We sell beam saws to panel shops, where two people still lift every board from a stack onto the saw. We want a panel loading gantry manipulator that does this under the saw's control.

1. Volume: 40 machines a year.
2. It lifts one board at a time, up to 2,440 x 1,220 mm and 80 kg, and holds it with at least twice the force that the motion needs.
3. Boards are faced or raw. Porous boards up to 6 mm thick tend to come up in pairs; only one may leave the stack.
4. The stack lies beside the saw, with the boards' long side along the line from stack to saw. The board moves at least 2.6 m along that line.
5. The top board lies 200 to 1,000 mm above the floor, and the saw's table is 900 mm high. Boards must not be pushed against the machine's posts.
6. From 300 mm past the stack's end, the floor belongs to the saw and nothing may stand on it. The floor is concrete and may be drilled.
7. The room is 3.6 m high.
8. One board every 25 s, through one shift a day, in wood dust.
9. Supply: three-phase 380 V, at most 5.5 kW, and compressed air at 6 bar. No oil may reach the boards.
10. An emergency stop must halt all motion without dropping the board. The site provides a fence and light curtain, which must be wired into the stop circuit.
11. Price: a middle product. Buyers compare it with the wages of one helper.
12. The maker is a machine builder with a welding and machining shop. It can't pay for moulds or casting patterns at this volume, and one fitter with a hoist assembles each machine.

## Design

**What the board asks for**

I accelerate at 1.5 m/s² on both axes. The board then pulls on the gripper with 80 x (9.81 + 1.5) = 905 N, so in a lift the grip must reach 1,810 N. In travel, friction must also hold the board sideways; at an assumed coefficient of 0.5 that takes 80 x (9.81 + 1.5 / 0.5) = 1,025 N, so the grip must reach 2,050 N. I estimate 178 kg for the column and gripper and 106 kg for the carriage. With a board, 258 kg goes up and down and 364 kg travels.

**A beam with one free end**

A portal with a leg at each end would be stiffer, but its far leg would stand on the saw's floor. I therefore carry the beam on two posts beside the stack and let it run 2,215 mm past the last one. The outermost foot ends 43 mm past a centred stack.

The beam is S235 tube, 150 x 150 x 6. At full reach the moving mass hangs 1.9 m beyond the support. With the lift accelerating, that is 3.96 kN x 1.9 m = 7.5 kN m, or about 50 MPa against a yield of 235. The welds' fatigue is still to be worked out. Bending lowers the carriage by about 5.5 mm, and twist lowers the column by another 3 mm. A 100 x 100 x 6 tube would bend about 3.6 times as much.

The overhang tips the stand. 364 kg acts 1.73 m outside the last foot, so the stand, estimated at 520 kg, would need its centre of gravity 1.2 m inside that foot. With the beam and rails reaching the other way, it has not. M16 floor anchors are a condition of use; their pull has yet to be calculated.

Three floor legs reach forward under the stack, 95 mm high. Three stops, 1,020 mm high, keep boards off the posts. A board pushed against the bare stops would leave six cells open and hang off centre. A spacer 140 mm deep, sawn from the legs' tube, is therefore welded to the front of each and keeps a full-width stack centred. Boards have to rise above 1,020 mm before they travel.

**Lifting without a mast in the way**

A fixed mast that reached down to 200 mm could not pass over a full stack. A telescope would need a second set of rails. I move the whole column, a 150 x 150 x 4 tube, through the carriage instead. The price is height: at the top of its stroke it reaches 3,218 mm. The suction face runs from 120 to 1,200 mm above the floor.

**Holding leaky boards**

Nine 100 mm cups would give 1,980 N at 28 kPa, but one leaking cup drains the others, and thin boards sag between them. I use three foam-faced bars with 108 cells. Each cell draws through its own 1.5 mm nozzle, so an open cell costs little flow.

A cell has 1,176 mm², which gives 108 x 1,176 mm² x 28 kPa = 3,560 N, or 3.9 times the board's pull. The left bar carries an estimated half of the board: 450 N against its 1,185 N, or 2.6 times. In travel its half is about 510 N, or 2.3 times. Two cups steady the board's right end and are not counted.

A side-channel blower of 2.2 kW suits porous boards better than ejectors, because it moves volume. A felt patch in every cell keeps dust out. It sits in a closed-cell foam frame; felt that reached the mat's edge would let room air in sideways.

The bars hang on sprung rods with 15 mm of float. This also takes up the drooping beam's slope, about 9 mm over a board's length.

**Only one board leaves the stack**

Suction can reach through a thin board to the next. Two 16 mm air cylinders push a bar down between the left and middle vacuum bars, to 26 mm below the suction face. This bows the board so that the lower one falls off. Together they push with 242 N. Thick boards are too stiff to bow and part by their weight.

**Travel axis**

A module 2 rack and a 32-tooth pinion move the carriage 201 mm a turn. A long belt would stretch, and a 3 m screw would whip at this speed. A 1 kW servo of 3.2 N m and a 10:1 planetary reducer give 3.2 x 10 x 0.94 / 0.032 = 940 N, against 364 x 1.5 = 546 N plus friction. The reducer bears 60 N m. Normal moves take 17 plus friction, and the drive's limit keeps the peak within 60. At 1 m/s the motor turns at 2,984 rpm.

The column hangs 820 mm in front of the guides, whose rails are only 120 mm apart. That puts 2.08 kN m / 0.12 m = 17 kN on each rail. Three long blocks a rail share it. With the carriage's own weight I estimate 7.6 kN a block, against a rating of 32.7 kN. Two blocks a rail would carry 1.5 times as much and last less than a third as long.

**Lift axis**

The lift needs 258 x 11.3 = 2.92 kN. A 2 kW servo of 6.4 N m on a 20:1 worm reducer gives 6.4 x 20 x 0.78 / 0.032 = 3.1 kN at rated torque, and 150 / 0.032 = 4.7 kN at its peak. The worm turns the drive through a right angle, so the motor stands upright beside the column. In normal lifts the reducer sees 93 of its 150 N m, and the drive's limit keeps the peak within 150. The motor's brake holds 10 x 20 / 0.032 = 6.2 kN against a weight of 2.5 kN.

The four lift blocks carry an estimated 5 kN each at most, against 26.5 kN. The arm is the same tube as the beam and sees about 15 MPa at its root.

**Straight rails on welded tubes**

Welded tubes are not straight enough for rails. I weld on 30 x 16 flats, stress-relieve and straighten the tube, then mill the flats to 10 mm under the rails and 8 mm under the racks. A 3 mm shoulder lines up each rail or rack. The beam is bolted and dowelled to the posts, so it goes on the mill alone.

Stand, beam, arm and column are sawn tube and laser-cut plate in S235. The gripper frame is sawn from slotted aluminium profile, and the vacuum bars from hollow profile. Small fittings are turned or milled, and nothing needs a mould. Guides, racks, servos, reducers, blower, valves, drag chains and switchgear are bought.

**Cables, air and stopping**

One drag chain follows the carriage and a second the column. They carry motor, signal and earth cables and an air tube. A mist separator keeps oil out of the air that blows boards off the bars.

Switches make each axis creep near its ends: the last 150 mm in travel and 70 mm in lift. The buffers are only for creep speed. An emergency stop brakes both drives at 1.5 m/s², as in normal travel, and cuts their torque 0.8 s later, while the blower runs on. The left bar then holds 1,185 / (40 x (9.81 + 1.5 / 0.5)) = 2.3 times its load. A stop from 1 m/s within 0.3 s would take 3.3 m/s² and leave only 1.8 times. The gentler stop takes 0.67 s and 0.33 m, so the light curtain must stand farther out: at a walking speed of 1.6 m/s, the extra 0.37 s makes 0.6 m. The site's guard plugs into the same circuit.

**Assembly and service**

The fitter anchors the stand, dowels on the beam, and fits rails, carriage, arm and travel drive. The column then hangs from a hoist by the M12 thread in its cap until the lift drive is on. The gripper is built on a table and bolted underneath. Worn foam mats peel off. The worm does not lock itself, so before the lift drive is loosened, the column must rest on its buffer or hang from the hoist.

**Check against the brief**

- Volume and tooling: met; no moulds or patterns. The vacuum bars need an extrusion die, to be costed, unless a stocked profile fits.
- Board and grip: met on tight full-size boards at 1.5 m/s², in normal travel and in an emergency stop, 2.3 times at the worst bar. Smaller boards leave cells open, and their grip must be worked out. Raw boards and emergency braking are to be tested.
- One board at a time: to be tested.
- Travel: met, 2,950 mm against 2,600.
- Heights: met, 120 to 1,200 mm against 200 to 1,000.
- Boards kept off the posts: met by the stops, 1,020 mm high against 1,000.
- Saw's floor: met, 43 mm past the stack against 300, with anchors.
- Room: met, 3,218 mm against 3,600.
- Wood dust: guides are sealed and the air is filtered; wipers for the open racks must be added.
- Saw's control: a socket leads to the PLC; its signals must be agreed with the buyer.
- Cycle: travel takes 2 x 4.8 s, the lifts about 6 s, and gripping and release about 4 s. That makes about 20 s; to be tested.
- Power: motors and controls add up to 5.3 kW of rated output, and losses take that past the 5.5 kW allowed. The PLC must keep the axes from drawing full power together; the draw from the mains is to be measured.
- Oil-free air: separator fitted; to be tested. A tray to keep the lift drive's oil and grease off the boards isn't in the model yet.
- Emergency stop: provided for; to be tested.
- Price: not costed; to be set against a helper's wages before release.

Holding the board through a mains failure is missed: the model lacks the battery supply with its alarm for the blower and starter. Its running time, its size for the blower's 5.6 A and its place are still to be worked out.

Weak spots, all still open:

- There is no vacuum reservoir. If the mains fail, the board drops once the blower has run down, so nobody may be inside the fence. A light curtain keeps nobody out, so before release the blower and its starter need a battery supply, with an alarm, to hold the board while people walk clear. A vacuum tank would not last: a litre at 28 kPa takes in under 0.2 l of air before the left bar lets go, about what one open cell passes in a second. How fast raw boards leak is to be measured.
- The spacers centre only stacks of full width. A narrower stack must be set off them by half the difference in width. A board left against them can leave cells open and hangs off centre; its grip is to be tested. The buyer must be asked for his widths, and spacers added to suit.
- The travelling load's inertia is ten times the rotor's, so that axis needs gentle tuning. If it still swings, it needs a motor with a heavier rotor.
- Guide life over years of full shifts is still to be proved. If the travel blocks' rating is for 50 km and they always bore 7.6 kN, they would last 50 x (32.7 / 7.6)³ = 4,000 km. A shift of 1,152 boards at 5.9 m each runs 6.8 km, which makes about 590 shifts, so the blocks must be checked for play every year. The life under the true load cycle must be worked out; if it stays this short, the rails must stand farther apart.

design.py (build123d, millimetres) builds the pieces and their assembly, and ends with product, the parts list, where each made piece names the folder of its shop programs. Its other words: bodies: what moves as one, the first standing still; joins: how the copies of a body hold; joints: a tree, each at 0 in the pose drawn; stops: copies that meet at the end of a range; loops: pins that close a linkage; couples: gears, screws, belts and cables; springs: their two ends; cables: drawn only; order: each copy with the way it comes from, and how far; show: about six seconds of the product at work; stands: false if it is held, hung or bolted down; mounted: what a wall, door or bench holds; carries: the load of its use; yearly: how many are made in a year; spec: the ratings, loads, sizes and flows of such a product; drives: what moves each axis; tools: tool points with their payload; unit: two parts of one bought reducer or screw; tolerances: datums, sizes and fits that matter, by piece. Part 1 of 6:

FILE: design.py
"""Cantilever vacuum panel loader for a beam saw: travel along x, lift along z, foam-bar gripper."""
import math

from build123d import *


X, Y, Z = Vector(1, 0, 0), Vector(0, 1, 0), Vector(0, 0, 1)
CUT = Mode.SUBTRACT
UP = (Align.CENTER, Align.CENTER, Align.MIN)
PITCH = {4: 0.7, 5: 0.8, 6: 1, 8: 1.25, 10: 1.5, 12: 1.75, 16: 2}  # ISO 261 coarse threads
CLEAR = {4: 4.5, 5: 5.5, 6: 6.6, 8: 9, 10: 11, 12: 13.5, 16: 18}  # ISO 273 clearance holes
G18, G18_PITCH = 9.728, 0.907  # ISO 228 G1/8
LEAD_IN = 0.5
VENT = 8  # lets the air out of welded hollows
FACED_STOCK, FACED_T = 20, 16  # plates that are faced after welding: as cut, and finished

# ---- Stand. Tubes are (width, height, wall)
LEG_TUBE, BASE_TUBE, MAIN_TUBE, COLUMN_TUBE = (140, 80, 4), (150, 80, 5), (150, 150, 6), (150, 150, 4)
STOP_TUBE, CABINET_TUBE, RISER_TUBE = (100, 100, 4), (50, 100, 3), (80, 40, 2)
MAIN, HALF, WALL = MAIN_TUBE[0], MAIN_TUBE[0] / 2, MAIN_TUBE[2]
CAP_T = 3
FOOT, FOOT_T, FOOT_JACK = 150, 15, 37  # the jack screw stands FOOT_JACK off the plate's middle
JACK_IN, JACK_L, ANCHOR_Y = 30, 90, 42
TIP_ANGLE, TIP_CAP_IN, TIP_CAP_PLAY = 40, 70, 0.5
LEG_L, LEG_X = 1720, (-1740, -650, 70)
BASE_L = 2140
BASE_X0 = (LEG_X[0] + LEG_X[2] - BASE_L) / 2
BASE_TOP = FOOT_T + BASE_TUBE[1]
REAR_JACK_Y = 195
POST_X = (-1130, -90)
MID_RAIL_Z, MID_RAIL_L = 1010, POST_X[1] - POST_X[0] - MAIN
STOP_TOP = 1020
STOP_L = STOP_TOP - CAP_T - BASE_TOP
SPACER_TUBE = LEG_TUBE  # its 140 mm keep a stack 1220 wide centred under the gripper
SPACER_Y = -STOP_TUBE[1] - SPACER_TUBE[0] / 2
CABINET_RAIL_L = POST_X[0] - HALF - LEG_X[0] + STOP_TUBE[0] / 2
RISER_Z, RISER_L = 860, 680  # cable duct behind the left post
AIR_Z, AIR_HOLES = (630, 795), 96  # regulator and shut-off valve on the left post

# ---- Beam
BEAM_X0, BEAM_L, BEAM_Z = -1260, 3460, 1685
BEAM_TOP = BEAM_Z + HALF
PAD_L, PAD_T, POST_CAP_T, POST_CAP_W = 250, 17, FACED_T, 170
PAD_BOLTS, DOWEL, DOWEL_L, DOWEL_SEAT, DOWEL_SLOT = (200, 96), 12, 30, 11.97, 16
POST_TOP = BEAM_Z - HALF - PAD_T - POST_CAP_T
POST_L = POST_TOP - BASE_TOP
SEAT_W, SEAT_STOCK, SEAT_T, RACK_SEAT_T = 30, 16, 10, 8
X_SEAT_L, X_SEAT_LENGTHS = 1140, 3  # each seat on the beam is butt-welded from three lengths
DATUM_H, RAIL_DATUM, RACK_DATUM = 3, 6.5, 4  # the shoulders that line up rails and racks: height and widths
FLAG, SLOW_FLAG_L = (120, 16, 6), 180

# ---- Profile rails and blocks, size 25 (ISO 12090)
RAIL_W, RAIL_H, RAIL_WAIST, RAIL_PITCH = 23, 22, 16.6, 60
RAIL_HOLE, RAIL_HEAD, RAIL_SINK = 7, 11, 9
BLOCK_H, BLOCK_GAP, BLOCK_W, BLOCK_HOLES, BLOCK_DEEP = 40, 5.5, 48, 35, 8
X_BLOCK = dict(length=104.6, steel=78.6, holes=50, span=224, count=3)  # three long blocks on each rail, for the arm's moment
Z_BLOCK = dict(length=84, steel=58, holes=35, span=230, count=2)
NIPPLE_Z, NIPPLE_PORT = 30, 8  # DIN 71412 M6
X_RAIL_X0, X_RAIL_L, X_RAIL_GAUGE = -1240, 3360, 120
Z_RAIL_Z0, Z_RAIL_L, Z_RAIL_GAUGE = 660, 1740, 96  # on the column's rear

# ---- Axes
CARRIAGE_X, COLUMN_Y = -1020, -850
TRAVEL, LIFT = (0, 2950), (-280, 800)
TRIP, OVERRUN = 2, 8  # past each end of a range: to the limit switch, and to the buffer
X_SLOW, Z_SLOW = 150, 70  # this far before each end, a switch makes the drive creep

# ---- Racks and pinions, module 2 (DIN 867)
MODULE, TEETH, PRESSURE_ANGLE, BACKLASH = 2, 32, 20, 0.12
TOOTH, PINION_R = math.pi * MODULE, MODULE * TEETH / 2
RACK, RACK_HOLE, RACK_SINK, RACK_INSET = 24, 9, 11, 8
RACK_LINE = RACK - MODULE
X_RACK_TEETH, Z_RACK_TEETH = 528, 269
PINION_FACE, PINION_L, PINION_HUB, PINION_BORE, PINION_RECESS, PINION_GAP = 26, 38, 50, 25, 9, 2
KEY_W, KEY_H, KEY_DEEP, X_KEY, Z_KEY, WHEEL_KEY = 8, 7, 4, 22, 28, 70  # DIN 6885
PINION_SEAT = PINION_L - PINION_RECESS - 0.5
END_WASHER_D, END_WASHER_T = 36, 4
X_PINION_Y = RACK_INSET + RACK_LINE + PINION_R
X_PINION_Z = BEAM_TOP + RACK_SEAT_T + PINION_GAP
X_RACK_X0 = CARRIAGE_X - 25 * TOOTH
Z_RACK_Y = COLUMN_Y + HALF - RACK_INSET
Z_PINION_X = CARRIAGE_X + HALF + RACK_SEAT_T + PINION_GAP
Z_PINION_Y, Z_PINION_Z = Z_RACK_Y - RACK_LINE - PINION_R, 1755
Z_RACK_Z0 = Z_PINION_Z - 174 * TOOTH

# ---- Servos: flange, flange thickness, length, pilot, bolt circle, screw, shaft, shaft length, encoder cap, bearing, brake, power plug, keyed shaft
X_SERVO = dict(size=100, flange=10, length=145, pilot=95, circle=115, screw=6, shaft=19, reach=35, cap=(76, 26), bearing=(20, 42, 12), brake=24, plug=(28, 24), keyed=False)
Z_SERVO = dict(size=130, flange=12, length=175, pilot=110, circle=145, screw=8, shaft=22, reach=55, cap=(86, 36), bearing=(25, 52, 15), brake=32, plug=(42, 66), keyed=True)
PLUG_OUT, PLUG_BACK, PLUG_DROP = 22, 40, 45

# ---- Planetary reducer 90 and worm reducer 75
X_RATIO, Z_RATIO = 10, 20
PLANETARY, PLANETARY_L, PLANETARY_PILOT, PLANETARY_CIRCLE = 90, 92, 80, 100
SUN_D, PLANET_D, PLANET_Z, PLANET_W = 8, 32, 32, 14
OUTPUT_BEARING, INPUT_BEARING = (30, 55, 26), (35, 47, 7)  # double row; 6807
OUTPUT_BEARING_Z, INPUT_BEARING_Z, HUB_SCREW = -3, 52, Vector(15, 5, 77)
WORM_CENTRES, WORM_D, WORM_BOX_W, WORM_HALF, WORM_NOSE, WORM_FLANGE = 75, 30, 104, 86, 119, 142
WHEEL_HUB_L, WHEEL_BORE, WORM_FEET = 110, 28, (68, 120)
WHEEL_BEARING, WORM_BEARING, WHEEL_SEAL, WORM_SEAL = (50, 80, 16), (35, 62, 14), (50, 72, 8), (35, 52, 7)  # 6010, 6007, DIN 3760
WHEEL_BEARING_X, WHEEL_SEAL_X, WORM_BEARING_Z, WORM_SEAL_Z = 24, 51, 62, 107
WORM_X = Z_PINION_X + PINION_L + WHEEL_HUB_L / 2
LIFT_SHAFT_L = PINION_SEAT + WHEEL_HUB_L - 0.5
SHAFT_PLAY, END_THREAD = 0.02, 19

# ---- Carriage
PLATE_T, SEAT_STEP, BLOCK_SEAT, TOOLING_HOLES = 18, 2, 52, (20, 110)  # left under the blocks of a plate of 20
CARRIAGE_W, CARRIAGE_H, CARRIAGE_T, CARRIAGE_EAR, BLOCK_SINK = 280, 230, 17, 8, (11, 8)
CARRIAGE_BACK = -SEAT_T - BLOCK_H
CARRIAGE_FRONT, CARRIAGE_TOP = CARRIAGE_BACK - CARRIAGE_T, BEAM_Z + CARRIAGE_H / 2
ARM_FLANGE, ARM_BOLT_SPAN, ARM_BOLT_ROWS = (250, 226, FACED_T), 210, (44, 196)
LIFT_FRONT = COLUMN_Y + HALF + SEAT_T + BLOCK_H
LIFT_BACK = LIFT_FRONT + PLATE_T
LIFT_PLATE = (-90, 235, -143, 160)  # left, right, bottom and top from the arm's middle
ARM_L = CARRIAGE_FRONT - ARM_FLANGE[2] - LIFT_BACK
RIB, RIB_SPAN = (90, 36, 8), 116
STRIKER = (60, 50, 15)  # the one on the lift plate runs between the rail seats of the column
MOTOR_PLATE_D, MOTOR_PLATE_T, MOTOR_PLATE_SCREWS, MESH_HOLE = 265, 15, (-120, -25, 25, 120), 11
MOTOR_PLATE_TOP = CARRIAGE_TOP + MOTOR_PLATE_T
MOTOR_PLATE_Y0, MOTOR_PLATE_ROW = CARRIAGE_FRONT - 8, (CARRIAGE_FRONT + CARRIAGE_BACK + SEAT_STEP) / 2
MESH_DOWEL, MESH_DOWEL_SEAT, MESH_DOWEL_DEEP, MESH_DOWELS = 8, 7.98, 18, 130
SHELF_W, SHELF_D, SHELF_T, SHELF_NOTCH, SHELF_ROOT = 155, 217, FACED_T, (35, 120), 16
MESH_STOP_SPAN, MESH_STOP_DROP, MESH_STOP_L = 60, 50, 55  # two screws behind the worm reducer
SHELF_X1, SHELF_Y, SHELF_Z = CARRIAGE_X + LIFT_PLATE[1], LIFT_FRONT - SEAT_STEP, Z_PINION_Z - WORM_HALF - SHELF_T
GUSSET, GUSSET_TIP, GUSSET_HOLE = (SHELF_D, 85, 10), 42, (105, 36, 32)
SENSOR_BAR, SENSOR_BAR_X1, SENSOR_BAR_SCREWS = (240, 62, 6), -860, (15, 55)
Z_SENSORS = ((-1070, 1652), (-1070, 1618), (-966, 1635))  # lower limit, upper limit, slow-down and home
FLAT_SENSOR = (30, 16, 10)
X_SENSORS, SWITCH_HOLE, SWITCH_GAP = ((-110, 105), (110, 105), (-85, 128)), 12.5, 2  # two limits; slow-down and home
IO_BOX, IO_BOX_AT, GLAND_L = (60, 80, 28), (-105, 15), 8
# Glands of the two field boxes: place, direction, cable
CARRIAGE_GLANDS = [*[((x, y, IO_BOX[2]), Z, d) for x, y, d in ((-10, 5, 9), (10, -20, 9), (-15, 28, 4), (20, 28, 4), (5, 28, 4))], *[((x, -IO_BOX[1] / 2, z), -Y, 4) for x, z in ((16, 8), (16, 20), (-16, 20))]]
GRIPPER_GLANDS = [((0, 0, IO_BOX[2]), Z, 9), *[((IO_BOX[0] / 2, y, IO_BOX[2] / 2), X, d) for y, d in ((15, 5), (29, 5), (-25, 6))]]
DUCT, DUCT_X, DUCT_Y, DUCT_SCREWS = (84, 420, 34), 20, -410, 300
ARM_EARTH_X, ARM_EARTH_Y = -44, (-300, -460)  # earth studs beside the duct
STOP_BLOCK, STOP_PAD_T, STOP_HOLES, STOP_SINK, BUFFER_D, BUFFER_L, BUFFER_Z = (55, 50, 36), 10, 30, (14, 10), 44, 22, 14
STOP_REACH = STOP_BLOCK[0] / 2 + BUFFER_L + OVERRUN
X_STOPS = [CARRIAGE_X + end + way * (CARRIAGE_W / 2 + STRIKER[2] + STOP_REACH) for end, way in zip(TRAVEL, (-1, 1))]
LOW_STOP_Y, LOW_STOP_Z = COLUMN_Y - 37, SHELF_Z - LIFT[1] - STOP_REACH
SHELF_BUFFER = (CARRIAGE_X + HALF + STOP_PAD_T + STOP_BLOCK[2] / 2, LOW_STOP_Y)  # under the reducer shelf
HIGH_STOP_Z = BEAM_Z + LIFT_PLATE[3] + STRIKER[2] - LIFT[0] + STOP_REACH

# ---- Gripper frame
FACE_Z = 400
PROFILE, SLOTS, SLOT_LIP = 60, (-15, 15), 2.2
SLOT_SHAPE = ((4.1, 0), (4.1, SLOT_LIP), (8.25, SLOT_LIP), (8.25, 5), (4.25, 9))  # slot 8, 30 series: half width, depth
FRAME_X0, FRAME_L, FRAME_Z, FRAME_GAUGE = -1905, 1900, 548, 620
FRAME_Y = (COLUMN_Y - FRAME_GAUGE / 2, COLUMN_Y + FRAME_GAUGE / 2)
FRAME_TOP, FRAME_UNDER = FRAME_Z + PROFILE / 2, FRAME_Z - PROFILE / 2
CROSS_X, CROSS_L = (-1500, -480, -215), FRAME_GAUGE - PROFILE
CORNER, CORNER_T, CORNER_HOLE = (40, 28), 5, 24
DECK, DECK_SCREWS, DECK_WINDOWS = (490, FRAME_GAUGE + PROFILE, 12), (-210, 210), ((90, 190, 220, 110), (192, -60, 50, 280))

# ---- Column
FLANGE_W, FLANGE_Y, FLANGE_T = 300, (-215, 120), FACED_T
FLANGE_BOLTS = [(x, y) for x in (-120, 120) for y in (-185, -70, 85)]
DECK_TOP = FRAME_TOP + DECK[2]
COLUMN_Z0, COLUMN_L, COLUMN_CAP_T = DECK_TOP + FLANGE_T, 1800, 12
COLUMN_EARTH_AT = (CARRIAGE_X - 138, COLUMN_Y + 26, COLUMN_Z0)  # on the flange, under the lift chain
UPRIGHT, UPRIGHT_X, UPRIGHT_Y = (210, 350, 10), -1065, -962

# ---- Side-channel blower
BLOWER_Z, BLOWER_HIGH, BLOWER_FEET, MOUNT_D, MOUNT_L = 825, 143, (90, 226), 30, 20
BLOWER_Y = UPRIGHT_Y - UPRIGHT[2] - MOUNT_L - BLOWER_HIGH
MOUNT_NECK, MOUNT_SLEEVE, MOUNT_RING, MOUNT_WASHER_T = 16, 12, (22, 8), 2  # captive rubber bushes
RING_X, RING_R, RING_W, RING_SEAM = -1115, 158, 165, 15
BLOWER_MOTOR_R, BLOWER_MOTOR_L, COWL_R, COWL_L = 80, 165, 92, 80
BLOWER_FOOT_X, BLOWER_FOOT_T = 65, 6
INLET, EXHAUST = (150, 105, -72), (-200, 95, 70)  # from the ring's face and axis
TERMINAL_BOX = (90, -105, -50)  # middle of its underside

# ---- Vacuum bars and hangers
BAR_X, BAR_L, BAR_W, BAR_H, BAR_WALL, BAR_ROOF = (-1660, -735, -255), 1060, 90, 46, 4, 7
BAR_PORTS, BAR_BOSS = (76, 32), 13
FOAM_T, FLEECE_T, GASKET_T = 5, 1, 1  # a frame with a filter fleece for each cell lies between two layers of foam
BAR_Z = FACE_Z + 2 * FOAM_T + FLEECE_T + BAR_H / 2
BAR_TOP = BAR_Z + BAR_H / 2
CELLS, CELL, NOZZLE = (58, 40, 18, 2), (48, 28), 1.5  # pitches and counts of the suction cells
FOAM_OUTLINE, FLEECE_LEDGE, FLEECE_PLAY = (BAR_L, BAR_W - 2, 3), 3, 0.5  # each fleece lies on a ledge round its cell
FLEECE_WINDOW = [size + 2 * FLEECE_LEDGE for size in CELL]
BAR_CAP, BAR_CAP_POCKET, BAR_CAP_PORT, BAR_CAP_SINK = (92, 48, 20), (58, 24, 14), 8, (10, 6)
SPIGOT_Y, SPIGOT_D, SPIGOT_T, SPIGOT_L, SPIGOT_CIRCLE = -1320, 78, 6, 58, 66
HANGER_OUT, FLOAT = 62, 15  # the hanger's axis outside the profile's middle; its stroke
HANGER_Y = (FRAME_Y[0] - HANGER_OUT, FRAME_Y[1] + HANGER_OUT)
HANGER_PLATE, HANGER_NOSE = (126, 70, 12), 34
SLEEVE_D, SLEEVE_THREAD, SLEEVE_PITCH, SLEEVE_BORE, SLEEVE_DEEP = 44, 36, 1.5, 28, 42
SPANNER_HOLE, SPANNER_Z = 5, 30  # for a pin spanner
SHOE, SHOE_D, SHOE_HOLES, SHOE_THREAD, BULB_D, NECK_D, NECK_IN = (76, 56, 8), 88, (58, 38), 20, 54, 24, 2
SHOE_H = FRAME_UNDER + NECK_IN - BAR_TOP
BUSH, BUSH_FLANGE, BUSH_PRESS = (12.5, 18, 20), (24, 3), 0.05  # the rod's play lets a bar tilt by its whole stroke
ROD_D, ROD_L = 12, 60  # ISO 7379 shoulder screw
SPRING_D, SPRING_WIRE, SPRING_COILS, SPRING_FREE, SPRING_L = 22, 2, 6, 48, SLEEVE_DEEP - NECK_IN
GAUGE_X, GAUGE_PORT, FITTING_L = 85, (22, -1150), 17

# ---- Hoses and valve
HOSE_D, HOSE_BORE, HOSE_RIB, HOSE_WAVE, CUFF, PIPE_BORE = 53, 45, 14, 1.6, 30, 38
PIPE_Y, PIPE_Z, PIPE_RISE = -1165, 626, 75
ELBOW_X, TEE_SHIFT, ARCH_SHAPES = -1335, -35, ((820, 115), (842, 56), (842, 56))  # top and tight radius of each bar's hose
TEE_RUN, ELBOW_RUN, CLIP_AT, TEE_CLIP_AT = (65, 140), 100, 45, 88
TIE, TIE_RIBS, TIED_OUT, TIED_SIDE = (4.8, 1.3), (12, 26), 32, (-1, 1, 1)  # ties hold each blow-off tube beside its hose
VALVE_Y, VALVE_PORT, VALVE_VENT_Z, VALVE_SCREWS = -700, 85, 765, 150
G1, G1_PITCH, RELIEF_PORT = 33.249, 2.309, (0, 48, 0)  # ISO 228 G1, for the relief valve

# ---- Suction cups, sheet sensors and peel bar
CUP_X, CUP_D, CUP_H, CUP_Z, STEM_L, STEM_STROKE, ELBOW_H = 55, 100, 40, FACE_Z, 190, 20, 18
CUP_ARM, CUP_ARM_BACK, CUP_ARM_SCREWS = (290, 50, 8), 165, ((-150, 15), (-85, -15))
CUP_FILTER, CUP_FILTER_Y, CUP_FILTER_FOOT, CUP_FILTER_PORT, CUP_FILTER_SCREWS = (45, 80), -860, 4, 14, ((-15, -36), (15, 36))
SHEET_SENSOR_X, SENSOR_TAB, SENSOR_OUT = -122, (100, 34, 5), 50
PEEL_X, PEEL_OUT, PEEL_STROKE, PEEL_BAR, PEEL_Z = -1430, 80, 50, (980, 16, 16), 404
PEEL_Y = (FRAME_Y[0] - PEEL_OUT, FRAME_Y[1] + PEEL_OUT)
PEEL_TAB, PEEL_SINK, PEEL_ROD_D, PEEL_THREAD, CYLINDER_NECK = (130, 40, 5), (11, 7), 12, 14, 22  # ISO 6432 cylinder 16 x 50
CYLINDER_PORTS = [(0, 10, -6), (0, 10, -96)]
PEEL_DRAWN = 20  # how far the pistons stand out; drawn in, the bar clears a sheet that presses the vacuum bars right up
PEEL_ROD_L = FRAME_TOP + PEEL_TAB[2] - CYLINDER_NECK - 4 - PEEL_DRAWN - PEEL_Z - PEEL_BAR[2]
GRIPPER_BOX_AT = (-150, 195)

# ---- Drag chains 35 x 75: pitch, outside height and width, cheek, knuckle, pin
LINK, LINK_H, LINK_W, CHEEK, KNUCKLE, CHAIN_PIN, LINK_BAR, LINK_SCREWS = 58, 50, 92, 4, 42, 19, 5, 44
LINK_RANGE = (-2, 31)
X_CHAIN = dict(start=(530, 206, 1740), run=X, rise=Z, links=36, bend=1, first=20, step=24, sag=4, free=(1, 34), ends=("frame", "carriage"))
Z_CHAIN = dict(start=(-1151, -600, 2000), run=Z, rise=-Y, links=45, bend=10, first=15, step=30, sag=0, free=(7, 23), ends=("carriage", "column"))
TRAY_X0, TRAY_L, TRAY_W, TRAY_H, TRAY_T, TRAY_COUNT, TRAY_SCREWS = -1030, 1600, 112, 42, 2, 2, (100, 560, 1040, 1480)
TRAY_Z, TRAY_SCREW_Z = X_CHAIN["start"][2] - LINK_H / 2, 25
BRACKET_T, TOW_T, TOW_W, TOW_Y, TOW_FOOT, TOW_HOLE, TOW_SCREWS = 4, 6, 56, 153, 45, 32, 32
MAST_L, MAST_LEG, MAST_WEB, MAST_SCREWS = 420, 80, 105, (20, 80)
TAIL_W, TAIL_LEG = 56, 55

# ---- Cabinet
CABINET, CABINET_Z0, SHEET_T, DOOR_T, CABINET_LIP, SILL_H = (550, 250, 600), 305, 1.5, 2, 25, 15
CABINET_X = POST_X[0] - HALF - CABINET[0] / 2
CABINET_SIDE_SCREWS = [(y, z) for y in (45, 115) for z in (40, 560)]
CABINET_BACK_SCREWS = [(-238, z) for z in (40, 560)]
BLANK_AT, BLANK_D = (89, 106), 16
ENTRY_Y, ENTRY_Z, ENTRY, ENTRY_SCREWS, ENTRY_PITCH = 170, 420, (30, 140), 164, 16
PANEL, STANDOFF_L, PANEL_SCREWS = (460, 560, 6), 8, (430, 530)
DIN_L, DIN_Z, DIN_SCREWS = 440, (-40, -195), 424
DRIVE_UNITS = {"Travel servo drive": (-150, (70, 170, 170)), "Lift servo drive": (-45, (90, 170, 185)), "Braking resistor": (55, (40, 170, 60))}
DRIVE_Z, DRIVE_SCREWS = 160, 186
DIN_UNITS = {"Power supply": (-182, 0, (40, 125, 113)), "Control fuses": (-148, 0, (24, 90, 70)), "Safety relay": (-111, 0, (45, 100, 110)), "Travel brake relay": (-78, 0, (16, 80, 70)),
             "Brake relay": (-60, 0, (16, 80, 70)), "PLC": (15, 0, (130, 90, 83)), "Terminal strip": (142, 0, (120, 70, 60)),
             "Circuit breaker": (-178, 1, (54, 85, 70)), "Drive contactor": (-126, 1, (45, 85, 85)), "Travel breaker": (-74, 1, (54, 85, 70)), "Lift breaker": (-18, 1, (54, 85, 70)),
             "Supply breaker": (29, 1, (36, 85, 70)), "Blower breaker": (76, 1, (54, 85, 70)), "Blower starter": (128, 1, (45, 110, 95)), "Mains terminals": (178, 1, (50, 80, 55))}
TOUCH_AT, TOUCH, STOP_BUTTON_AT, ISOLATOR_AT, FAN_AT, GRILLE_AT, FAN = (30, 170), (192, 138), (30, 20), (-110, 20), (-140, -190), (-170, 200), 92
LOCK_AT, HINGE_Z, HINGE_IN, DOOR_IN, DOOR_GAP, DOOR_STRIP = (225, 0), (100, 500), 8, 14, 5, (10, 7)
DOOR_TUBE, DOOR_RAIL_L, DOOR_STILE_L, DOOR_STILE_X = (20, 30, 1.5), 484, 510, (-232, 190)  # a frame inside the door carries the lock's pull to the corners
SOCKETS, SOCKET_Y, SOCKET_THREAD = {"guard": 245, "stop station": 285, "saw": 325}, 165, 16  # heights in the left wall
DOOR_EARTH_AT, FLOOR_EARTH_AT, POST_EARTH_AT = (-150, -35), (150, 140), (POST_X[0] - 45, MAIN, 480)

# ---- Stop station at the stack, and hand pendant with its magnets on the right post: cases and places
STATION, STATION_Z, STATION_SCREWS = (68, 68, 53), 940, 88
PENDANT, PENDANT_STOP, PENDANT_AT = (90, 220, 45), 75, (POST_X[1] - 17, MAIN, 1300)
MAGNET_D, MAGNET_T, MAGNET_SPAN = 30, 5, 130

# ---- Cables through the travel chain: (diameter, place across the chain)
MAINS_D, POWER_D, EARTH_D, PENDANT_D, SIDE_LANE = 13, 10, 3.6, 7, 10
TRUNK = [(10, -32), (7, -22.5), (11, -12.5), (7, -2.5), (10, 7), (9, 17.5), (8, 27), (EARTH_D, 34)]
# Holes of the cabinet's gland plate: cable, across, along
GROMMETS = [*[(d, 0, (3.5 - k) * ENTRY_PITCH) for k, d in enumerate([d for d, _ in TRUNK[:7]] + [MAINS_D])], (EARTH_D, SIDE_LANE, 0), (EARTH_D, -SIDE_LANE, 0), (PENDANT_D, -SIDE_LANE, -2 * ENTRY_PITCH)]


# ================================================================ features used by many pieces
def at(origin, z=Z, x=None):
    """A place with its z and x directions."""
    return Location(Plane(origin, x_dir=x or (Y if abs(Vector(z).X) > 0.9 else X), z_dir=z))


def grid(dx, dy):
    return [(i * dx / 2, j * dy / 2) for i in (-1, 1) for j in (-1, 1)]


def pair(span):
    return (-span / 2, span / 2)


def on_circle(d):
    """Four holes on a bolt circle, at 45 degrees."""
    return grid(d / math.sqrt(2), d / math.sqrt(2))


def block(xs, ys, zs, mode=Mode.ADD):
    with Locations((sum(xs) / 2, sum(ys) / 2, sum(zs) / 2)):
        Box(abs(xs[1] - xs[0]), abs(ys[1] - ys[0]), abs(zs[1] - zs[0]), mode=mode)


def boss(points, way, d, length, mode=Mode.ADD):
    with Locations(*[at(p, way) for p in points]):
        Cylinder(d / 2, length, align=UP, mode=mode)


def drill(points, way, d, depth):
    boss(points, way, d, depth, CUT)


def drill_blind(points, way, d, depth):
    """A hole that ends in the drill's point."""
    drill(points, way, d, depth)
    with Locations(*[at(Vector(p) + way * depth, way) for p in points]):
        Cone(d / 2, 0, 0.3 * d, align=UP, mode=CUT)


def tap_blind(points, way, d, depth):
    """A blind thread; its tap drill goes three pitches deeper."""
    drill(points, way, d, depth)
    drill_blind(points, way, round(d - PITCH[d], 1), depth + 3 * PITCH[d])


def turned(outline, place=Location(), mode=Mode.ADD):
    """Revolves (radius, height) corners about the place's z."""
    with BuildSketch(Plane.XZ, mode=Mode.PRIVATE) as half:
        Polygon(*outline, align=None)
    revolve(half.sketch.moved(place).faces(), Axis.Z.located(place), mode=mode)


def pad(w, h, r, z0, z1, place=Location(), mode=Mode.ADD):
    """A rectangle with round corners, from z0 to z1."""
    with BuildSketch(Plane(place).offset(z0), mode=Mode.PRIVATE) as plan:
        RectangleRounded(w, h, r)
    extrude(plan.sketch, z1 - z0, mode=mode)


def hexagon(flats, z0, z1, mode=Mode.ADD):
    with BuildSketch(Plane.XY.offset(z0), mode=Mode.PRIVATE) as plan:
        RegularPolygon(flats / 2, 6, major_radius=False)
    extrude(plan.sketch, z1 - z0, mode=mode)


def tube_section(w, h, wall):
    """Cold-formed hollow section (EN 10219), across x."""
    with BuildSketch(Plane.YZ) as section:
        RectangleRounded(w, h, 2 * wall)
        RectangleRounded(w - 2 * wall, h - 2 * wall, wall, mode=CUT)
    return section.sketch


def bend_radius(t):
    return t if t < 3 else 1.25 * t


def bent_section(path, t):
    """Sheet of thickness t about a middle line in the xy plane."""
    with BuildSketch() as section:
        with BuildLine():
            FilletPolyline(*path, radius=bend_radius(t) + t / 2)
        trace(line_width=t)
    return section.sketch


def rail_holes(length):
    return [RAIL_PITCH * (k + 0.5) for k in range(length // RAIL_PITCH)]


def rack_holes(teeth, lengths=1):
    each = teeth // lengths
    return [TOOTH * (n * each + k) for n in range(lengths) for k in range(each % 20 // 2, each, 20)]


def block_places(guide, gauge):
    """Along and across the rails."""
    return [(guide["span"] * (k / (guide["count"] - 1) - 0.5), y) for y in pair(gauge) for k in range(guide["count"])]


def block_holes(guide, gauge):
    return [(x + u, y + v) for x, y in block_places(guide, gauge) for u, v in grid(guide["holes"], BLOCK_HOLES)]


def dowelled_plate(size, bolts, bolt_d, dowels):
    """Its face z = 0 goes over two dowels, with a hole for one and a slot for the other."""
    with BuildPart() as plate:
        with BuildSketch():
            RectangleRounded(size[0], size[1], 6)
            with Locations((dowels / 2, 0)):
                Circle(DOWEL / 2, mode=CUT)
            with Locations((-dowels / 2, 0)):
                SlotOverall(DOWEL_SLOT, DOWEL, mode=CUT)
        extrude(amount=size[2])
        chamfer([edge for mouth in plate.faces().sort_by(Axis.Z)[0].inner_wires() for edge in mouth.edges()], LEAD_IN)
        with Locations(*bolts):
            Hole(bolt_d / 2)
    return plate.part


def chain_headings(chain, rolled=0):
    """Each link's angle to the fixed run, once the bend has rolled on by so many links; the free run sags, and swings to meet its bracket."""
    last = chain["free"][1]

    def headings(roll, swing):
        leaves = chain["bend"] + roll + (180 - chain["first"]) / chain["step"]
        droop = chain["sag"] * ((last - leaves) / (last - leaves + roll)) ** 2
        return [min(max(180 + chain["step"] * (k - leaves), 0), 180 + swing + droop * math.cos(math.pi * max(k - leaves, 0) / (last - leaves))) for k in range(last + 1)]

    def rise(roll, swing):
        return sum(math.sin(math.radians(a)) for a in headings(roll, swing))

    swing = 0
    for _ in range(6):
        swing -= 0.01 * (rise(rolled, swing) - rise(0, 0)) / (rise(rolled, swing + 0.01) - rise(rolled, swing))
    return headings(rolled, swing) + [180] * (chain["links"] - 1 - last)


def chain_links(chain, rolled=0):
    places, pin = [], Vector(chain["start"])
    for a in map(math.radians, chain_headings(chain, rolled)):
        along = chain["run"] * math.cos(a) + chain["rise"] * math.sin(a)
        places.append(at(pin, chain["rise"] * math.cos(a) - chain["run"] * math.sin(a), along))
        pin += along * LINK
    return places


X_LINKS, Z_LINKS = chain_links(X_CHAIN), chain_links(Z_CHAIN)
TOW_AT = (X_LINKS[-1] * Pos(LINK / 2, 0, LINK_H / 2)).position
TAIL_AT = (Z_LINKS[-1] * Pos(LINK / 2, 0, -LINK_H / 2)).position
MAST_AT = (Z_LINKS[0] * Pos(LINK / 2, 0, -LINK_H / 2)).position
MAST_Z0 = MAST_AT.Z + LINK / 2 - MAST_L
CHAIN_OUT = CARRIAGE_X - HALF - MAST_AT.X
TRAY_ANCHOR = X_CHAIN["start"][0] + LINK / 2 - TRAY_X0
TOW_H = TOW_AT.Z - MOTOR_PLATE_TOP

# Middle lines of the folded pieces
TRAY_PATH = [(TRAY_T / 2, -TRAY_H), (TRAY_T / 2, -TRAY_T / 2), (TRAY_W, -TRAY_T / 2), (TRAY_W, TRAY_H)]
TOW_PATH = [(-TOW_FOOT, TOW_T / 2), (0, TOW_T / 2), (0, TOW_H - TOW_T / 2), (TOW_AT.Y - TOW_Y + LINK_W / 2, TOW_H - TOW_T / 2)]
MAST_PATH = [(-MAST_WEB, BRACKET_T / 2), (-BRACKET_T / 2, BRACKET_T / 2), (-BRACKET_T / 2, MAST_LEG)]
TAIL_PATH = [(-MAST_WEB, -BRACKET_T / 2), (-BRACKET_T / 2, -BRACKET_T / 2), (-BRACKET_T / 2, -TAIL_LEG)]
SHELL_SIDE = [((CABINET[0] - SHEET_T) / 2, SHEET_T / 2), ((CABINET[0] - SHEET_T) / 2, CABINET[1] - SHEET_T / 2), (CABINET[0] / 2 - CABINET_LIP, CABINET[1] - SHEET_T / 2)]
SHELL_PATH = [(-x, y) for x, y in SHELL_SIDE[::-1]] + SHELL_SIDE


# ================================================================ stand
def slope_tip(x, way, tube):
    """Cuts a floor tube's end back, and drills its floor for the jack screw and two anchors."""
    w, h, wall = tube
    with BuildSketch(Plane.XZ, mode=Mode.PRIVATE) as wedge:
        Polygon((x, -h / 2), (x, h / 2), (x - way * h * math.tan(math.radians(TIP_ANGLE)), h / 2), align=None)
    extrude(wedge.sketch, w, both=True, mode=CUT)
    drill([(x - way * JACK_IN, y, -h / 2) for y in (-ANCHOR_Y, 0, ANCHOR_Y)], Z, CLEAR[16], wall)


def make_leg():
    with BuildPart() as leg:
        extrude(tube_section(*LEG_TUBE), LEG_L)
        slope_tip(LEG_L, 1, LEG_TUBE)
    return leg.part


def make_base_rail():
    with BuildPart() as rail:
        extrude(tube_section(*BASE_TUBE), BASE_L)
        slope_tip(0, -1, BASE_TUBE)
        slope_tip(BASE_L, 1, BASE_TUBE)
    return rail.part


def tip_cap(w, h, wall):
    """Stands in a floor tube, behind the jack screw; the clipped corners vent the tube."""
    with BuildPart() as cap:
        with BuildSketch() as plan:
            Rectangle(w - 2 * wall - 2 * TIP_CAP_PLAY, h - 2 * wall - TIP_CAP_PLAY, align=(Align.CENTER, Align.MIN))
            chamfer(plan.vertices(), VENT)
        extrude(amount=CAP_T)
    return cap.part


def make_leg_cap():
    return tip_cap(*LEG_TUBE)


def make_base_rail_cap():
    return tip_cap(*BASE_TUBE)


def make_foot_plate():
    with BuildPart() as plate:
        with BuildSketch():
            with Locations((-FOOT_JACK, 0)):
                RectangleRounded(FOOT, FOOT, 5)
        extrude(amount=FOOT_T)
        Hole(16 / 2)  # M16 jack screw
        with Locations((0, -ANCHOR_Y), (0, ANCHOR_Y)):
            Hole(CLEAR[16] / 2)  # M16 floor anchors
    return plate.part


def make_right_post():
    with BuildPart() as post:
        extrude(tube_section(*MAIN_TUBE), POST_L)
        drill([(HALF, 0, HALF)], -Z, VENT, WALL)
    return post.part


def make_left_post():
    """x is up, z is to the rear; the cabinet is screwed to one side, the air units to the other, and the earth wire behind."""
    with BuildPart() as post:
        add(make_right_post())
        drill([(CABINET_Z0 + z - BASE_TOP, -HALF, y - HALF) for y, z in CABINET_SIDE_SCREWS], Y, 6, WALL)
        drill([(z - BASE_TOP, HALF, y) for z in AIR_Z for y in pair(AIR_HOLES)], -Y, 6, WALL)
        drill([(POST_EARTH_AT[2] - BASE_TOP, POST_EARTH_AT[0] - POST_X[0], HALF)], -Z, 6, WALL)
    return post.part


def make_middle_rail():
    with BuildPart() as rail:
        extrude(tube_section(*MAIN_TUBE), MID_RAIL_L)
        drill([(HALF, 0, -HALF)], Z, VENT, WALL)
    return rail.part


def make_stack_stop():
    """Its threads vent it; on the left stop they steady the cabinet and carry the stop station."""
    with BuildPart() as stop:
        extrude(tube_section(*STOP_TUBE), STOP_L)
        drill([(CABINET_Z0 + z - BASE_TOP, CABINET_X + x - LEG_X[0], STOP_TUBE[1] / 2) for x, z in CABINET_BACK_SCREWS], -Z, 4, STOP_TUBE[2])
        drill([(STATION_Z + z - BASE_TOP, -STOP_TUBE[0] / 2, 0) for z in pair(STATION_SCREWS)], Y, 4, STOP_TUBE[2])
    return stop.part


def make_stop_spacer():
    """Stands on a leg, between a stack stop and the stack."""
    with BuildPart() as spacer:
        extrude(tube_section(*SPACER_TUBE), STOP_L)
        drill([(HALF, 0, -SPACER_TUBE[1] / 2)], Z, VENT, SPACER_TUBE[2])
    return spacer.part


def make_cabinet_rail():
    with BuildPart() as rail:
        extrude(tube_section(*CABINET_TUBE), CABINET_RAIL_L)
        drill([(HALF, 0, -CABINET_TUBE[1] / 2)], Z, VENT, CABINET_TUBE[2])
    return rail.part


def make_cable_riser():
    with BuildPart() as riser:
        extrude(tube_section(*RISER_TUBE), RISER_L)
    return riser.part


def tube_cap(w, h, wall, t=CAP_T):
    """Set in by half a wall, to leave a corner for the weld."""
    with BuildPart() as cap:
        with BuildSketch():
            RectangleRounded(w - wall, h - wall, 1.5 * wall)
        extrude(amount=t)
    return cap.part


def make_stack_stop_cap():
    return tube_cap(*STOP_TUBE)


def make_stop_spacer_cap():
    return tube_cap(*SPACER_TUBE)


def make_cabinet_rail_cap():
    return tube_cap(*CABINET_TUBE)


def make_end_plate():
    return tube_cap(*MAIN_TUBE)


def make_column_cap():
    with BuildPart() as cap:
        add(tube_cap(*COLUMN_TUBE, COLUMN_CAP_T))
        Hole(12 / 2)  # for a DIN 580 M12 lifting eye, 340 kg
    return cap.part


def make_post_cap():
    with BuildPart() as cap:
        with BuildSketch():
            RectangleRounded(PAD_L, POST_CAP_W, 6)
        extrude(amount=POST_CAP_T)
        with GridLocations(*PAD_BOLTS, 2, 2):
            Hole(CLEAR[16] / 2)
        with Locations((PAD_BOLTS[0] / 2, 0)):
            Hole(DOWEL_SEAT / 2)
    return cap.part


# ================================================================ beam
def make_beam_pad():
    """The right post's dowel enters the hole of its pad, the left post's the slot."""
    return dowelled_plate((PAD_L, MAIN, PAD_T), grid(*PAD_BOLTS), 16, PAD_BOLTS[0])


def make_beam():
    with BuildPart() as beam:
        extrude(tube_section(*MAIN_TUBE), BEAM_L)
        drill([(TRAY_X0 - BEAM_X0 + k * TRAY_L + x, HALF, TRAY_Z - TRAY_SCREW_Z - BEAM_Z) for k in range(TRAY_COUNT) for x in TRAY_SCREWS], -Y, 6, WALL)
    return beam.part


def seat(length, t, datum, holes, y):
    """A flat that is welded to a tube, then milled to a face and a shoulder, and tapped M6. The shoulder's side lies on y = 0."""
    with BuildPart() as flat:
        block((0, length), (-datum, SEAT_W - datum), (0, t))
        block((0, length), (-datum, 0), (t, t + DATUM_H))
        drill([(x, y, t) for x in holes], -Z, 6, t)  # drill and tap run on through the tube's wall
    return flat.part


def rail_seat(length):
    return seat(length, SEAT_T, RAIL_DATUM, rail_holes(length), RAIL_W / 2)


def rack_seat(teeth):
    return seat(math.floor(teeth * TOOTH), RACK_SEAT_T, RACK_DATUM, rack_holes(teeth), RACK_HOLE)


def make_travel_rail_seat():
    return rail_seat(X_SEAT_L)


def make_lift_rail_seat():
    return rail_seat(Z_RAIL_L)


def make_travel_rack_seat():
    return rack_seat(X_RACK_TEETH // X_SEAT_LENGTHS)


def make_lift_rack_seat():
    return rack_seat(Z_RACK_TEETH)


def flag(length):
    with BuildPart() as strip:
        with BuildSketch():
            RectangleRounded(length, FLAG[1], 2)
        extrude(amount=FLAG[2])
    return strip.part


def make_switch_flag():
    return flag(FLAG[0])


def make_slow_down_flag():
    return flag(SLOW_FLAG_L)


def make_stop_pad():
    with BuildPart() as plate:
        with BuildSketch():
            RectangleRounded(STOP_BLOCK[0], STOP_BLOCK[1], 2)
        extrude(amount=STOP_PAD_T)
        with GridLocations(STOP_HOLES, STOP_HOLES, 2, 2):
            Hole(8 / 2)
    return plate.part


def make_stop_block():
    with BuildPart() as stop:
        Box(*STOP_BLOCK, align=UP)
        with Locations((0, 0, STOP_BLOCK[2])), GridLocations(STOP_HOLES, STOP_HOLES, 2, 2):
            CounterBoreHole(CLEAR[8] / 2, STOP_SINK[0] / 2, STOP_SINK[1])
        tap_blind([(STOP_BLOCK[0] / 2, 0, BUFFER_Z)], -X, 8, 16)
    return stop.part


def make_chain_tray():
    """z runs along the beam; the chain's anchor holes drain the second tray."""
    with BuildPart() as tray:
        extrude(bent_section(TRAY_PATH, TRAY_T), TRAY_L, Z)
        drill([(0, -TRAY_SCREW_Z, z) for z in TRAY_SCREWS], X, 7, TRAY_T)
        drill([(X_CHAIN["start"][1] - MAIN + x, 0, TRAY_ANCHOR) for x in pair(LINK_SCREWS)], -Y, CLEAR[6], TRAY_T)
    return tray.part


# ================================================================ carriage
ARM_BOLTS = [*[bolt for rows in ARM_BOLT_ROWS for bolt in grid(ARM_BOLT_SPAN, rows)], *[(0, z) for z in pair(ARM_BOLT_ROWS[1])]]
MESH_STOPS = [(WORM_X + x, Z_PINION_Z - MESH_STOP_DROP) for x in pair(MESH_STOP_SPAN)]


def make_carriage_plate():
    """It is screwed to the guide blocks before the arm goes on. The four holes in the middle hold it on the mill."""
    wide, row = CARRIAGE_W + 2 * CARRIAGE_EAR, CARRIAGE_BACK - MOTOR_PLATE_ROW
    with BuildPart() as plate:
        with BuildSketch(Plane.XY.offset(-SEAT_STEP)):
            Rectangle(wide, CARRIAGE_H)
            with GridLocations(wide, 1, 2, 1):
                RectangleRounded(2 * CARRIAGE_EAR, STRIKER[1] + 5, 2, mode=CUT)  # for the strikers
        extrude(amount=CARRIAGE_T + SEAT_STEP)
        with Locations(*[(0, y, -SEAT_STEP) for y in pair(X_RAIL_GAUGE)]):
            Box(wide, BLOCK_SEAT, SEAT_STEP, align=UP, mode=CUT)
        with Locations((0, 0, CARRIAGE_T)), Locations(*block_holes(X_BLOCK, X_RAIL_GAUGE)):
            CounterBoreHole(CLEAR[6] / 2, BLOCK_SINK[0] / 2, BLOCK_SINK[1])
        with Locations(*grid(*TOOLING_HOLES[::-1])):
            Hole(CLEAR[6] / 2)
        with Locations(*ARM_BOLTS):
            Hole(12 / 2)
        with GridLocations(ARM_BOLT_SPAN, 1, 2, 1):
            Hole(DOWEL_SEAT / 2)
        tap_blind([(x, CARRIAGE_H / 2, row) for x in MOTOR_PLATE_SCREWS], -Y, 8, 16)
        drill_blind([(x, CARRIAGE_H / 2, row) for x in pair(MESH_DOWELS)], -Y, MESH_DOWEL_SEAT, MESH_DOWEL_DEEP)
    return plate.part


def make_arm_flange():
    with BuildPart() as flange:
        add(dowelled_plate(ARM_FLANGE, ARM_BOLTS, CLEAR[12], ARM_BOLT_SPAN))
        Hole(MAIN / 3)
    return flange.part


def make_arm():
    """x runs from the lift plate back to the arm flange."""
    with BuildPart() as arm:
        extrude(tube_section(*MAIN_TUBE), ARM_L)
        drill([(DUCT_Y + y - LIFT_BACK, -DUCT_X, HALF) for y in pair(DUCT_SCREWS)], -Z, 6, WALL)
        drill([(MAST_AT.Y + MAST_LEG * 0.6 - LIFT_BACK, HALF, MAST_Z0 + z - BEAM_Z) for z in MAST_SCREWS], -Y, 6, WALL)
    return arm.part


def make_lift_plate():
    left, right, bottom, top = LIFT_PLATE
    with BuildPart() as plate:
        with BuildSketch():
            with Locations((left, bottom)):
                RectangleRounded(right - left, top - bottom, 3, align=Align.MIN)
        extrude(amount=PLATE_T + SEAT_STEP)
        with Locations(*[(x, (top + bottom) / 2, PLATE_T) for x in pair(Z_RAIL_GAUGE)]):
            Box(BLOCK_SEAT, top - bottom, SEAT_STEP, align=UP, mode=CUT)
        with Locations(*[hole[::-1] for hole in block_holes(Z_BLOCK, Z_RAIL_GAUGE)], *grid(*TOOLING_HOLES)):
            Hole(CLEAR[6] / 2)
        with Locations(*[(x - CARRIAGE_X, z - BEAM_Z) for x, z in MESH_STOPS]):
            Hole(8 / 2)
    return plate.part


def make_rib():
    long, high, t = RIB
    with BuildPart() as rib:
        with BuildSketch(Plane.XY.offset(-t / 2)):
            Polygon((t, 0), (long, 0), (long, t), (t, high), (0, high), (0, t), align=None)
        extrude(amount=t)
    return rib.part


def make_striker():
    with BuildPart() as striker:
        with BuildSketch():
            RectangleRounded(STRIKER[0], STRIKER[1], 2, align=(Align.MIN, Align.CENTER))
        extrude(amount=STRIKER[2])
    return striker.part


def make_motor_plate():
    """The play of its screws sets the mesh of the travel pinion; then the two dowel holes are reamed on into the carriage plate."""
    with BuildPart() as plate:
        with BuildSketch():
            with Locations((0, MOTOR_PLATE_Y0 + MOTOR_PLATE_D / 2)):
                RectangleRounded(CARRIAGE_W, MOTOR_PLATE_D, 8)
        extrude(amount=MOTOR_PLATE_T)
        with Locations(*[(x, MOTOR_PLATE_ROW) for x in MOTOR_PLATE_SCREWS]):
            Hole(MESH_HOLE / 2)
        with Locations(*[(x, MOTOR_PLATE_ROW) for x in pair(MESH_DOWELS)]):
            Hole(MESH_DOWEL_SEAT / 2)
        with Locations((0, X_PINION_Y, MOTOR_PLATE_T)):
            CounterSinkHole(PLANETARY_PILOT / 2, PLANETARY_PILOT / 2 + LEAD_IN, counter_sink_angle=90)  # H7 for the reducer's pilot
            with Locations(*on_circle(PLANETARY_CIRCLE)):
                Hole(CLEAR[6] / 2)
        with Locations(*X_SENSORS):
            Hole(SWITCH_HOLE / 2)
        with Locations(*[(TOW_AT.X - CARRIAGE_X + x, TOW_Y - TOW_HOLE) for x in pair(TOW_SCREWS)]):
            Hole(6 / 2)
        with Locations(IO_BOX_AT), GridLocations(1, IO_BOX[1] + 16, 1, 2):
            Hole(6 / 2)
    return plate.part


def make_reducer_shelf():
    """The origin is its right rear corner; the rack passes the notch, and the play of the screws sets the mesh."""
    with BuildPart() as shelf:
        with BuildSketch() as plan:
            Rectangle(SHELF_W, SHELF_D, align=Align.MAX)
            with Locations((-SHELF_W, 0)):
                Rectangle(*SHELF_NOTCH, align=(Align.MIN, Align.MAX), mode=CUT)
            fillet(plan.vertices().filter_by_position(Axis.Y, -SHELF_D, -1), 4)
        extrude(amount=FACED_STOCK)
        block((-SHELF_W, 0), (-SHELF_D, -SHELF_ROOT), (SHELF_T, FACED_STOCK), CUT)  # faced after welding, clear of the bead
        with Locations((WORM_X - SHELF_X1, Z_PINION_Y - SHELF_Y)), GridLocations(*WORM_FEET, 2, 2):
            Hole(MESH_HOLE / 2)
        with Locations((SHELF_BUFFER[0] - SHELF_X1, SHELF_BUFFER[1] - SHELF_Y)):
            Hole(8 / 2)
        tap_blind([(SENSOR_BAR_X1 - x - SHELF_X1, -SHELF_D, SHELF_T / 2) for x in SENSOR_BAR_SCREWS], Y, 6, 12)
    return shelf.part


def make_shelf_gusset():
    long, high, t = GUSSET
    with BuildPart() as gusset:
        with BuildSketch():
            Polygon((t, 0), (long, 0), (long, GUSSET_TIP), (0, high), (0, t), align=None)
            with Locations(GUSSET_HOLE[:2]):
                Circle(GUSSET_HOLE[2] / 2, mode=CUT)
        extrude(amount=t)
    return gusset.part


def make_sensor_bar():
    """The origin is its top right corner, level with the top of the shelf."""
    with BuildPart() as bar:
        with BuildSketch():
            RectangleRounded(SENSOR_BAR[0], SENSOR_BAR[1], 4, align=Align.MAX)
        extrude(amount=SENSOR_BAR[2])
        with Locations(*[(-x, -SHELF_T / 2) for x in SENSOR_BAR_SCREWS]):
            Hole(CLEAR[6] / 2)
        with Locations(*[(x - SENSOR_BAR_X1, z - SHELF_Z - SHELF_T) for x, z in Z_SENSORS]), GridLocations(FLAT_SENSOR[1], 1, 2, 1):
            Hole(CLEAR[4] / 2)
    return bar.part


def make_tow_bracket():
    with BuildPart() as bracket:
        extrude(bent_section(TOW_PATH, TOW_T), TOW_W, Z)
        drill([(-TOW_HOLE, 0, TOW_W / 2 + z) for z in pair(TOW_SCREWS)], Y, CLEAR[6], TOW_T)
        drill([(TOW_AT.Y - TOW_Y + x, TOW_H, TOW_W / 2) for x in pair(LINK_SCREWS)], -Y, CLEAR[6], TOW_T)
    return bracket.part


def make_chain_mast():
    with BuildPart() as mast:
        extrude(bent_section(MAST_PATH, BRACKET_T), MAST_L, Z)
        drill([(0, MAST_LEG * 0.6, z) for z in MAST_SCREWS], -X, CLEAR[6], BRACKET_T)
        drill([(x - CHAIN_OUT, 0, MAST_L - LINK / 2) for x in pair(LINK_SCREWS)], Y, CLEAR[6], BRACKET_T)
    return mast.part


def make_chain_tail_bracket():
    with BuildPart() as bracket:
        extrude(bent_section(TAIL_PATH, BRACKET_T), TAIL_W, Z)
        drill([(x - CHAIN_OUT, 0, TAIL_W / 2) for x in pair(LINK_SCREWS)], -Y, CLEAR[6], BRACKET_T)
    return bracket.part


def keyseat(d, z, length):
    """A DIN 6885 keyseat on the +x side of a shaft along z."""
    with BuildSketch(Plane.YZ.offset(d / 2 - KEY_DEEP), mode=Mode.PRIVATE) as plan:
        with Locations((0, z)):
            SlotOverall(length, KEY_W, rotation=90)
    extrude(plan.sketch, KEY_H, mode=CUT)

SEAT_R, WHEEL_R = (PINION_BORE - SHAFT_PLAY) / 2, (WHEEL_BORE - SHAFT_PLAY) / 2
LIFT_SHAFT = [(SEAT_R - 1, 0), (SEAT_R, 1), (SEAT_R, PINION_SEAT), (WHEEL_R, PINION_SEAT), (WHEEL_R, LIFT_SHAFT_L - 1), (WHEEL_R - 1, LIFT_SHAFT_L)]


def make_lift_shaft():
    with BuildPart() as shaft:
        turned([(0, 0), *LIFT_SHAFT, (0, LIFT_SHAFT_L)])
        keyseat(PINION_BORE, (Z_KEY - KEY_W) / 2, Z_KEY + KEY_W)  # runs out at the end
        keyseat(WHEEL_BORE, PINION_SEAT + WHEEL_HUB_L / 2, WHEEL_KEY)
        tap_blind([(0, 0, 0)], Z, 8, END_THREAD)
        tap_blind([(0, 0, LIFT_SHAFT_L)], -Z, 8, END_THREAD)
    return shaft.part


def make_shaft_end_disc():
    with BuildPart() as disc:
        Cylinder(END_WASHER_D / 2, END_WASHER_T, align=UP)
        Hole(CLEAR[8] / 2)
    return disc.part


# ================================================================ column
def make_column():
    with BuildPart() as column:
        extrude(tube_section(*COLUMN_TUBE), COLUMN_L)
    return column.part


def make_column_flange():
    with BuildPart() as flange:
        with BuildSketch():
            with Locations((0, sum(FLANGE_Y) / 2)):
                RectangleRounded(FLANGE_W, FLANGE_Y[1] - FLANGE_Y[0], 10)
        extrude(amount=FLANGE_T)
        with Locations(*FLANGE_BOLTS):
            Hole(CLEAR[12] / 2)
        Hole(MAIN / 3)
    return flange.part


BLOWER_STUDS = [(RING_X + BLOWER_FOOT_X + x, BLOWER_Z + z) for x, z in grid(*BLOWER_FEET)]


def make_blower_upright():
    with BuildPart() as upright:
        with BuildSketch() as plan:
            Rectangle(UPRIGHT[0], UPRIGHT[1], align=(Align.CENTER, Align.MIN))
            fillet(plan.vertices().group_by(Axis.Y)[-1], 15)
        extrude(amount=UPRIGHT[2])
        with Locations(*[(x - UPRIGHT_X, z - COLUMN_Z0) for x, z in BLOWER_STUDS]):
            Hole(8 / 2)
    return upright.part


# ================================================================ gripper
DECK_HOLES = [(x, y + s) for x in DECK_SCREWS for y in pair(FRAME_GAUGE) for s in SLOTS]


def make_deck():
    with BuildPart() as deck:
        with BuildSketch():
            RectangleRounded(DECK[0], DECK[1], 10)
            for x, y, w, h in DECK_WINDOWS:
                with Locations((x, y)):
                    RectangleRounded(w, h, 20, mode=CUT)
            Circle(MAIN / 3, mode=CUT)
        extrude(amount=DECK[2])
        with Locations(*FLANGE_BOLTS):
            Hole(CLEAR[12] / 2)
        with Locations(*DECK_HOLES):
            Hole(CLEAR[6] / 2)
        with Locations(GRIPPER_BOX_AT), GridLocations(1, IO_BOX[1] + 16, 1, 2):
            Hole(6 / 2)
    return deck.part


def profile_section():
    """Aluminium profile 60 x 60 with two slots 8 in each side."""
    with BuildSketch(Plane.YZ) as section:
        RectangleRounded(PROFILE, PROFILE, 2)
        with PolarLocations(PROFILE / 2, 4), Locations(*[(0, s) for s in SLOTS]):
            Polygon(*[(-deep, half) for half, deep in SLOT_SHAPE], *[(-deep, -half) for half, deep in SLOT_SHAPE[::-1]], align=None, mode=CUT)
        with GridLocations(PROFILE / 2, PROFILE / 2, 2, 2):
            Circle(6.8 / 2, mode=CUT)
        with PolarLocations(0, 4):
            Polygon((0, 0), (9, -9), (19, -8), (24, -4.5), (27.5, -4.5), (27.5, 4.5), (24, 4.5), (19, 8), (9, 9), align=None, mode=CUT)
    return section.sketch


def make_long_profile():
    with BuildPart() as profile:
        extrude(profile_section(), FRAME_L)
    return profile.part


def make_cross_profile():
    with BuildPart() as profile:
        extrude(profile_section(), CROSS_L)
    return profile.part
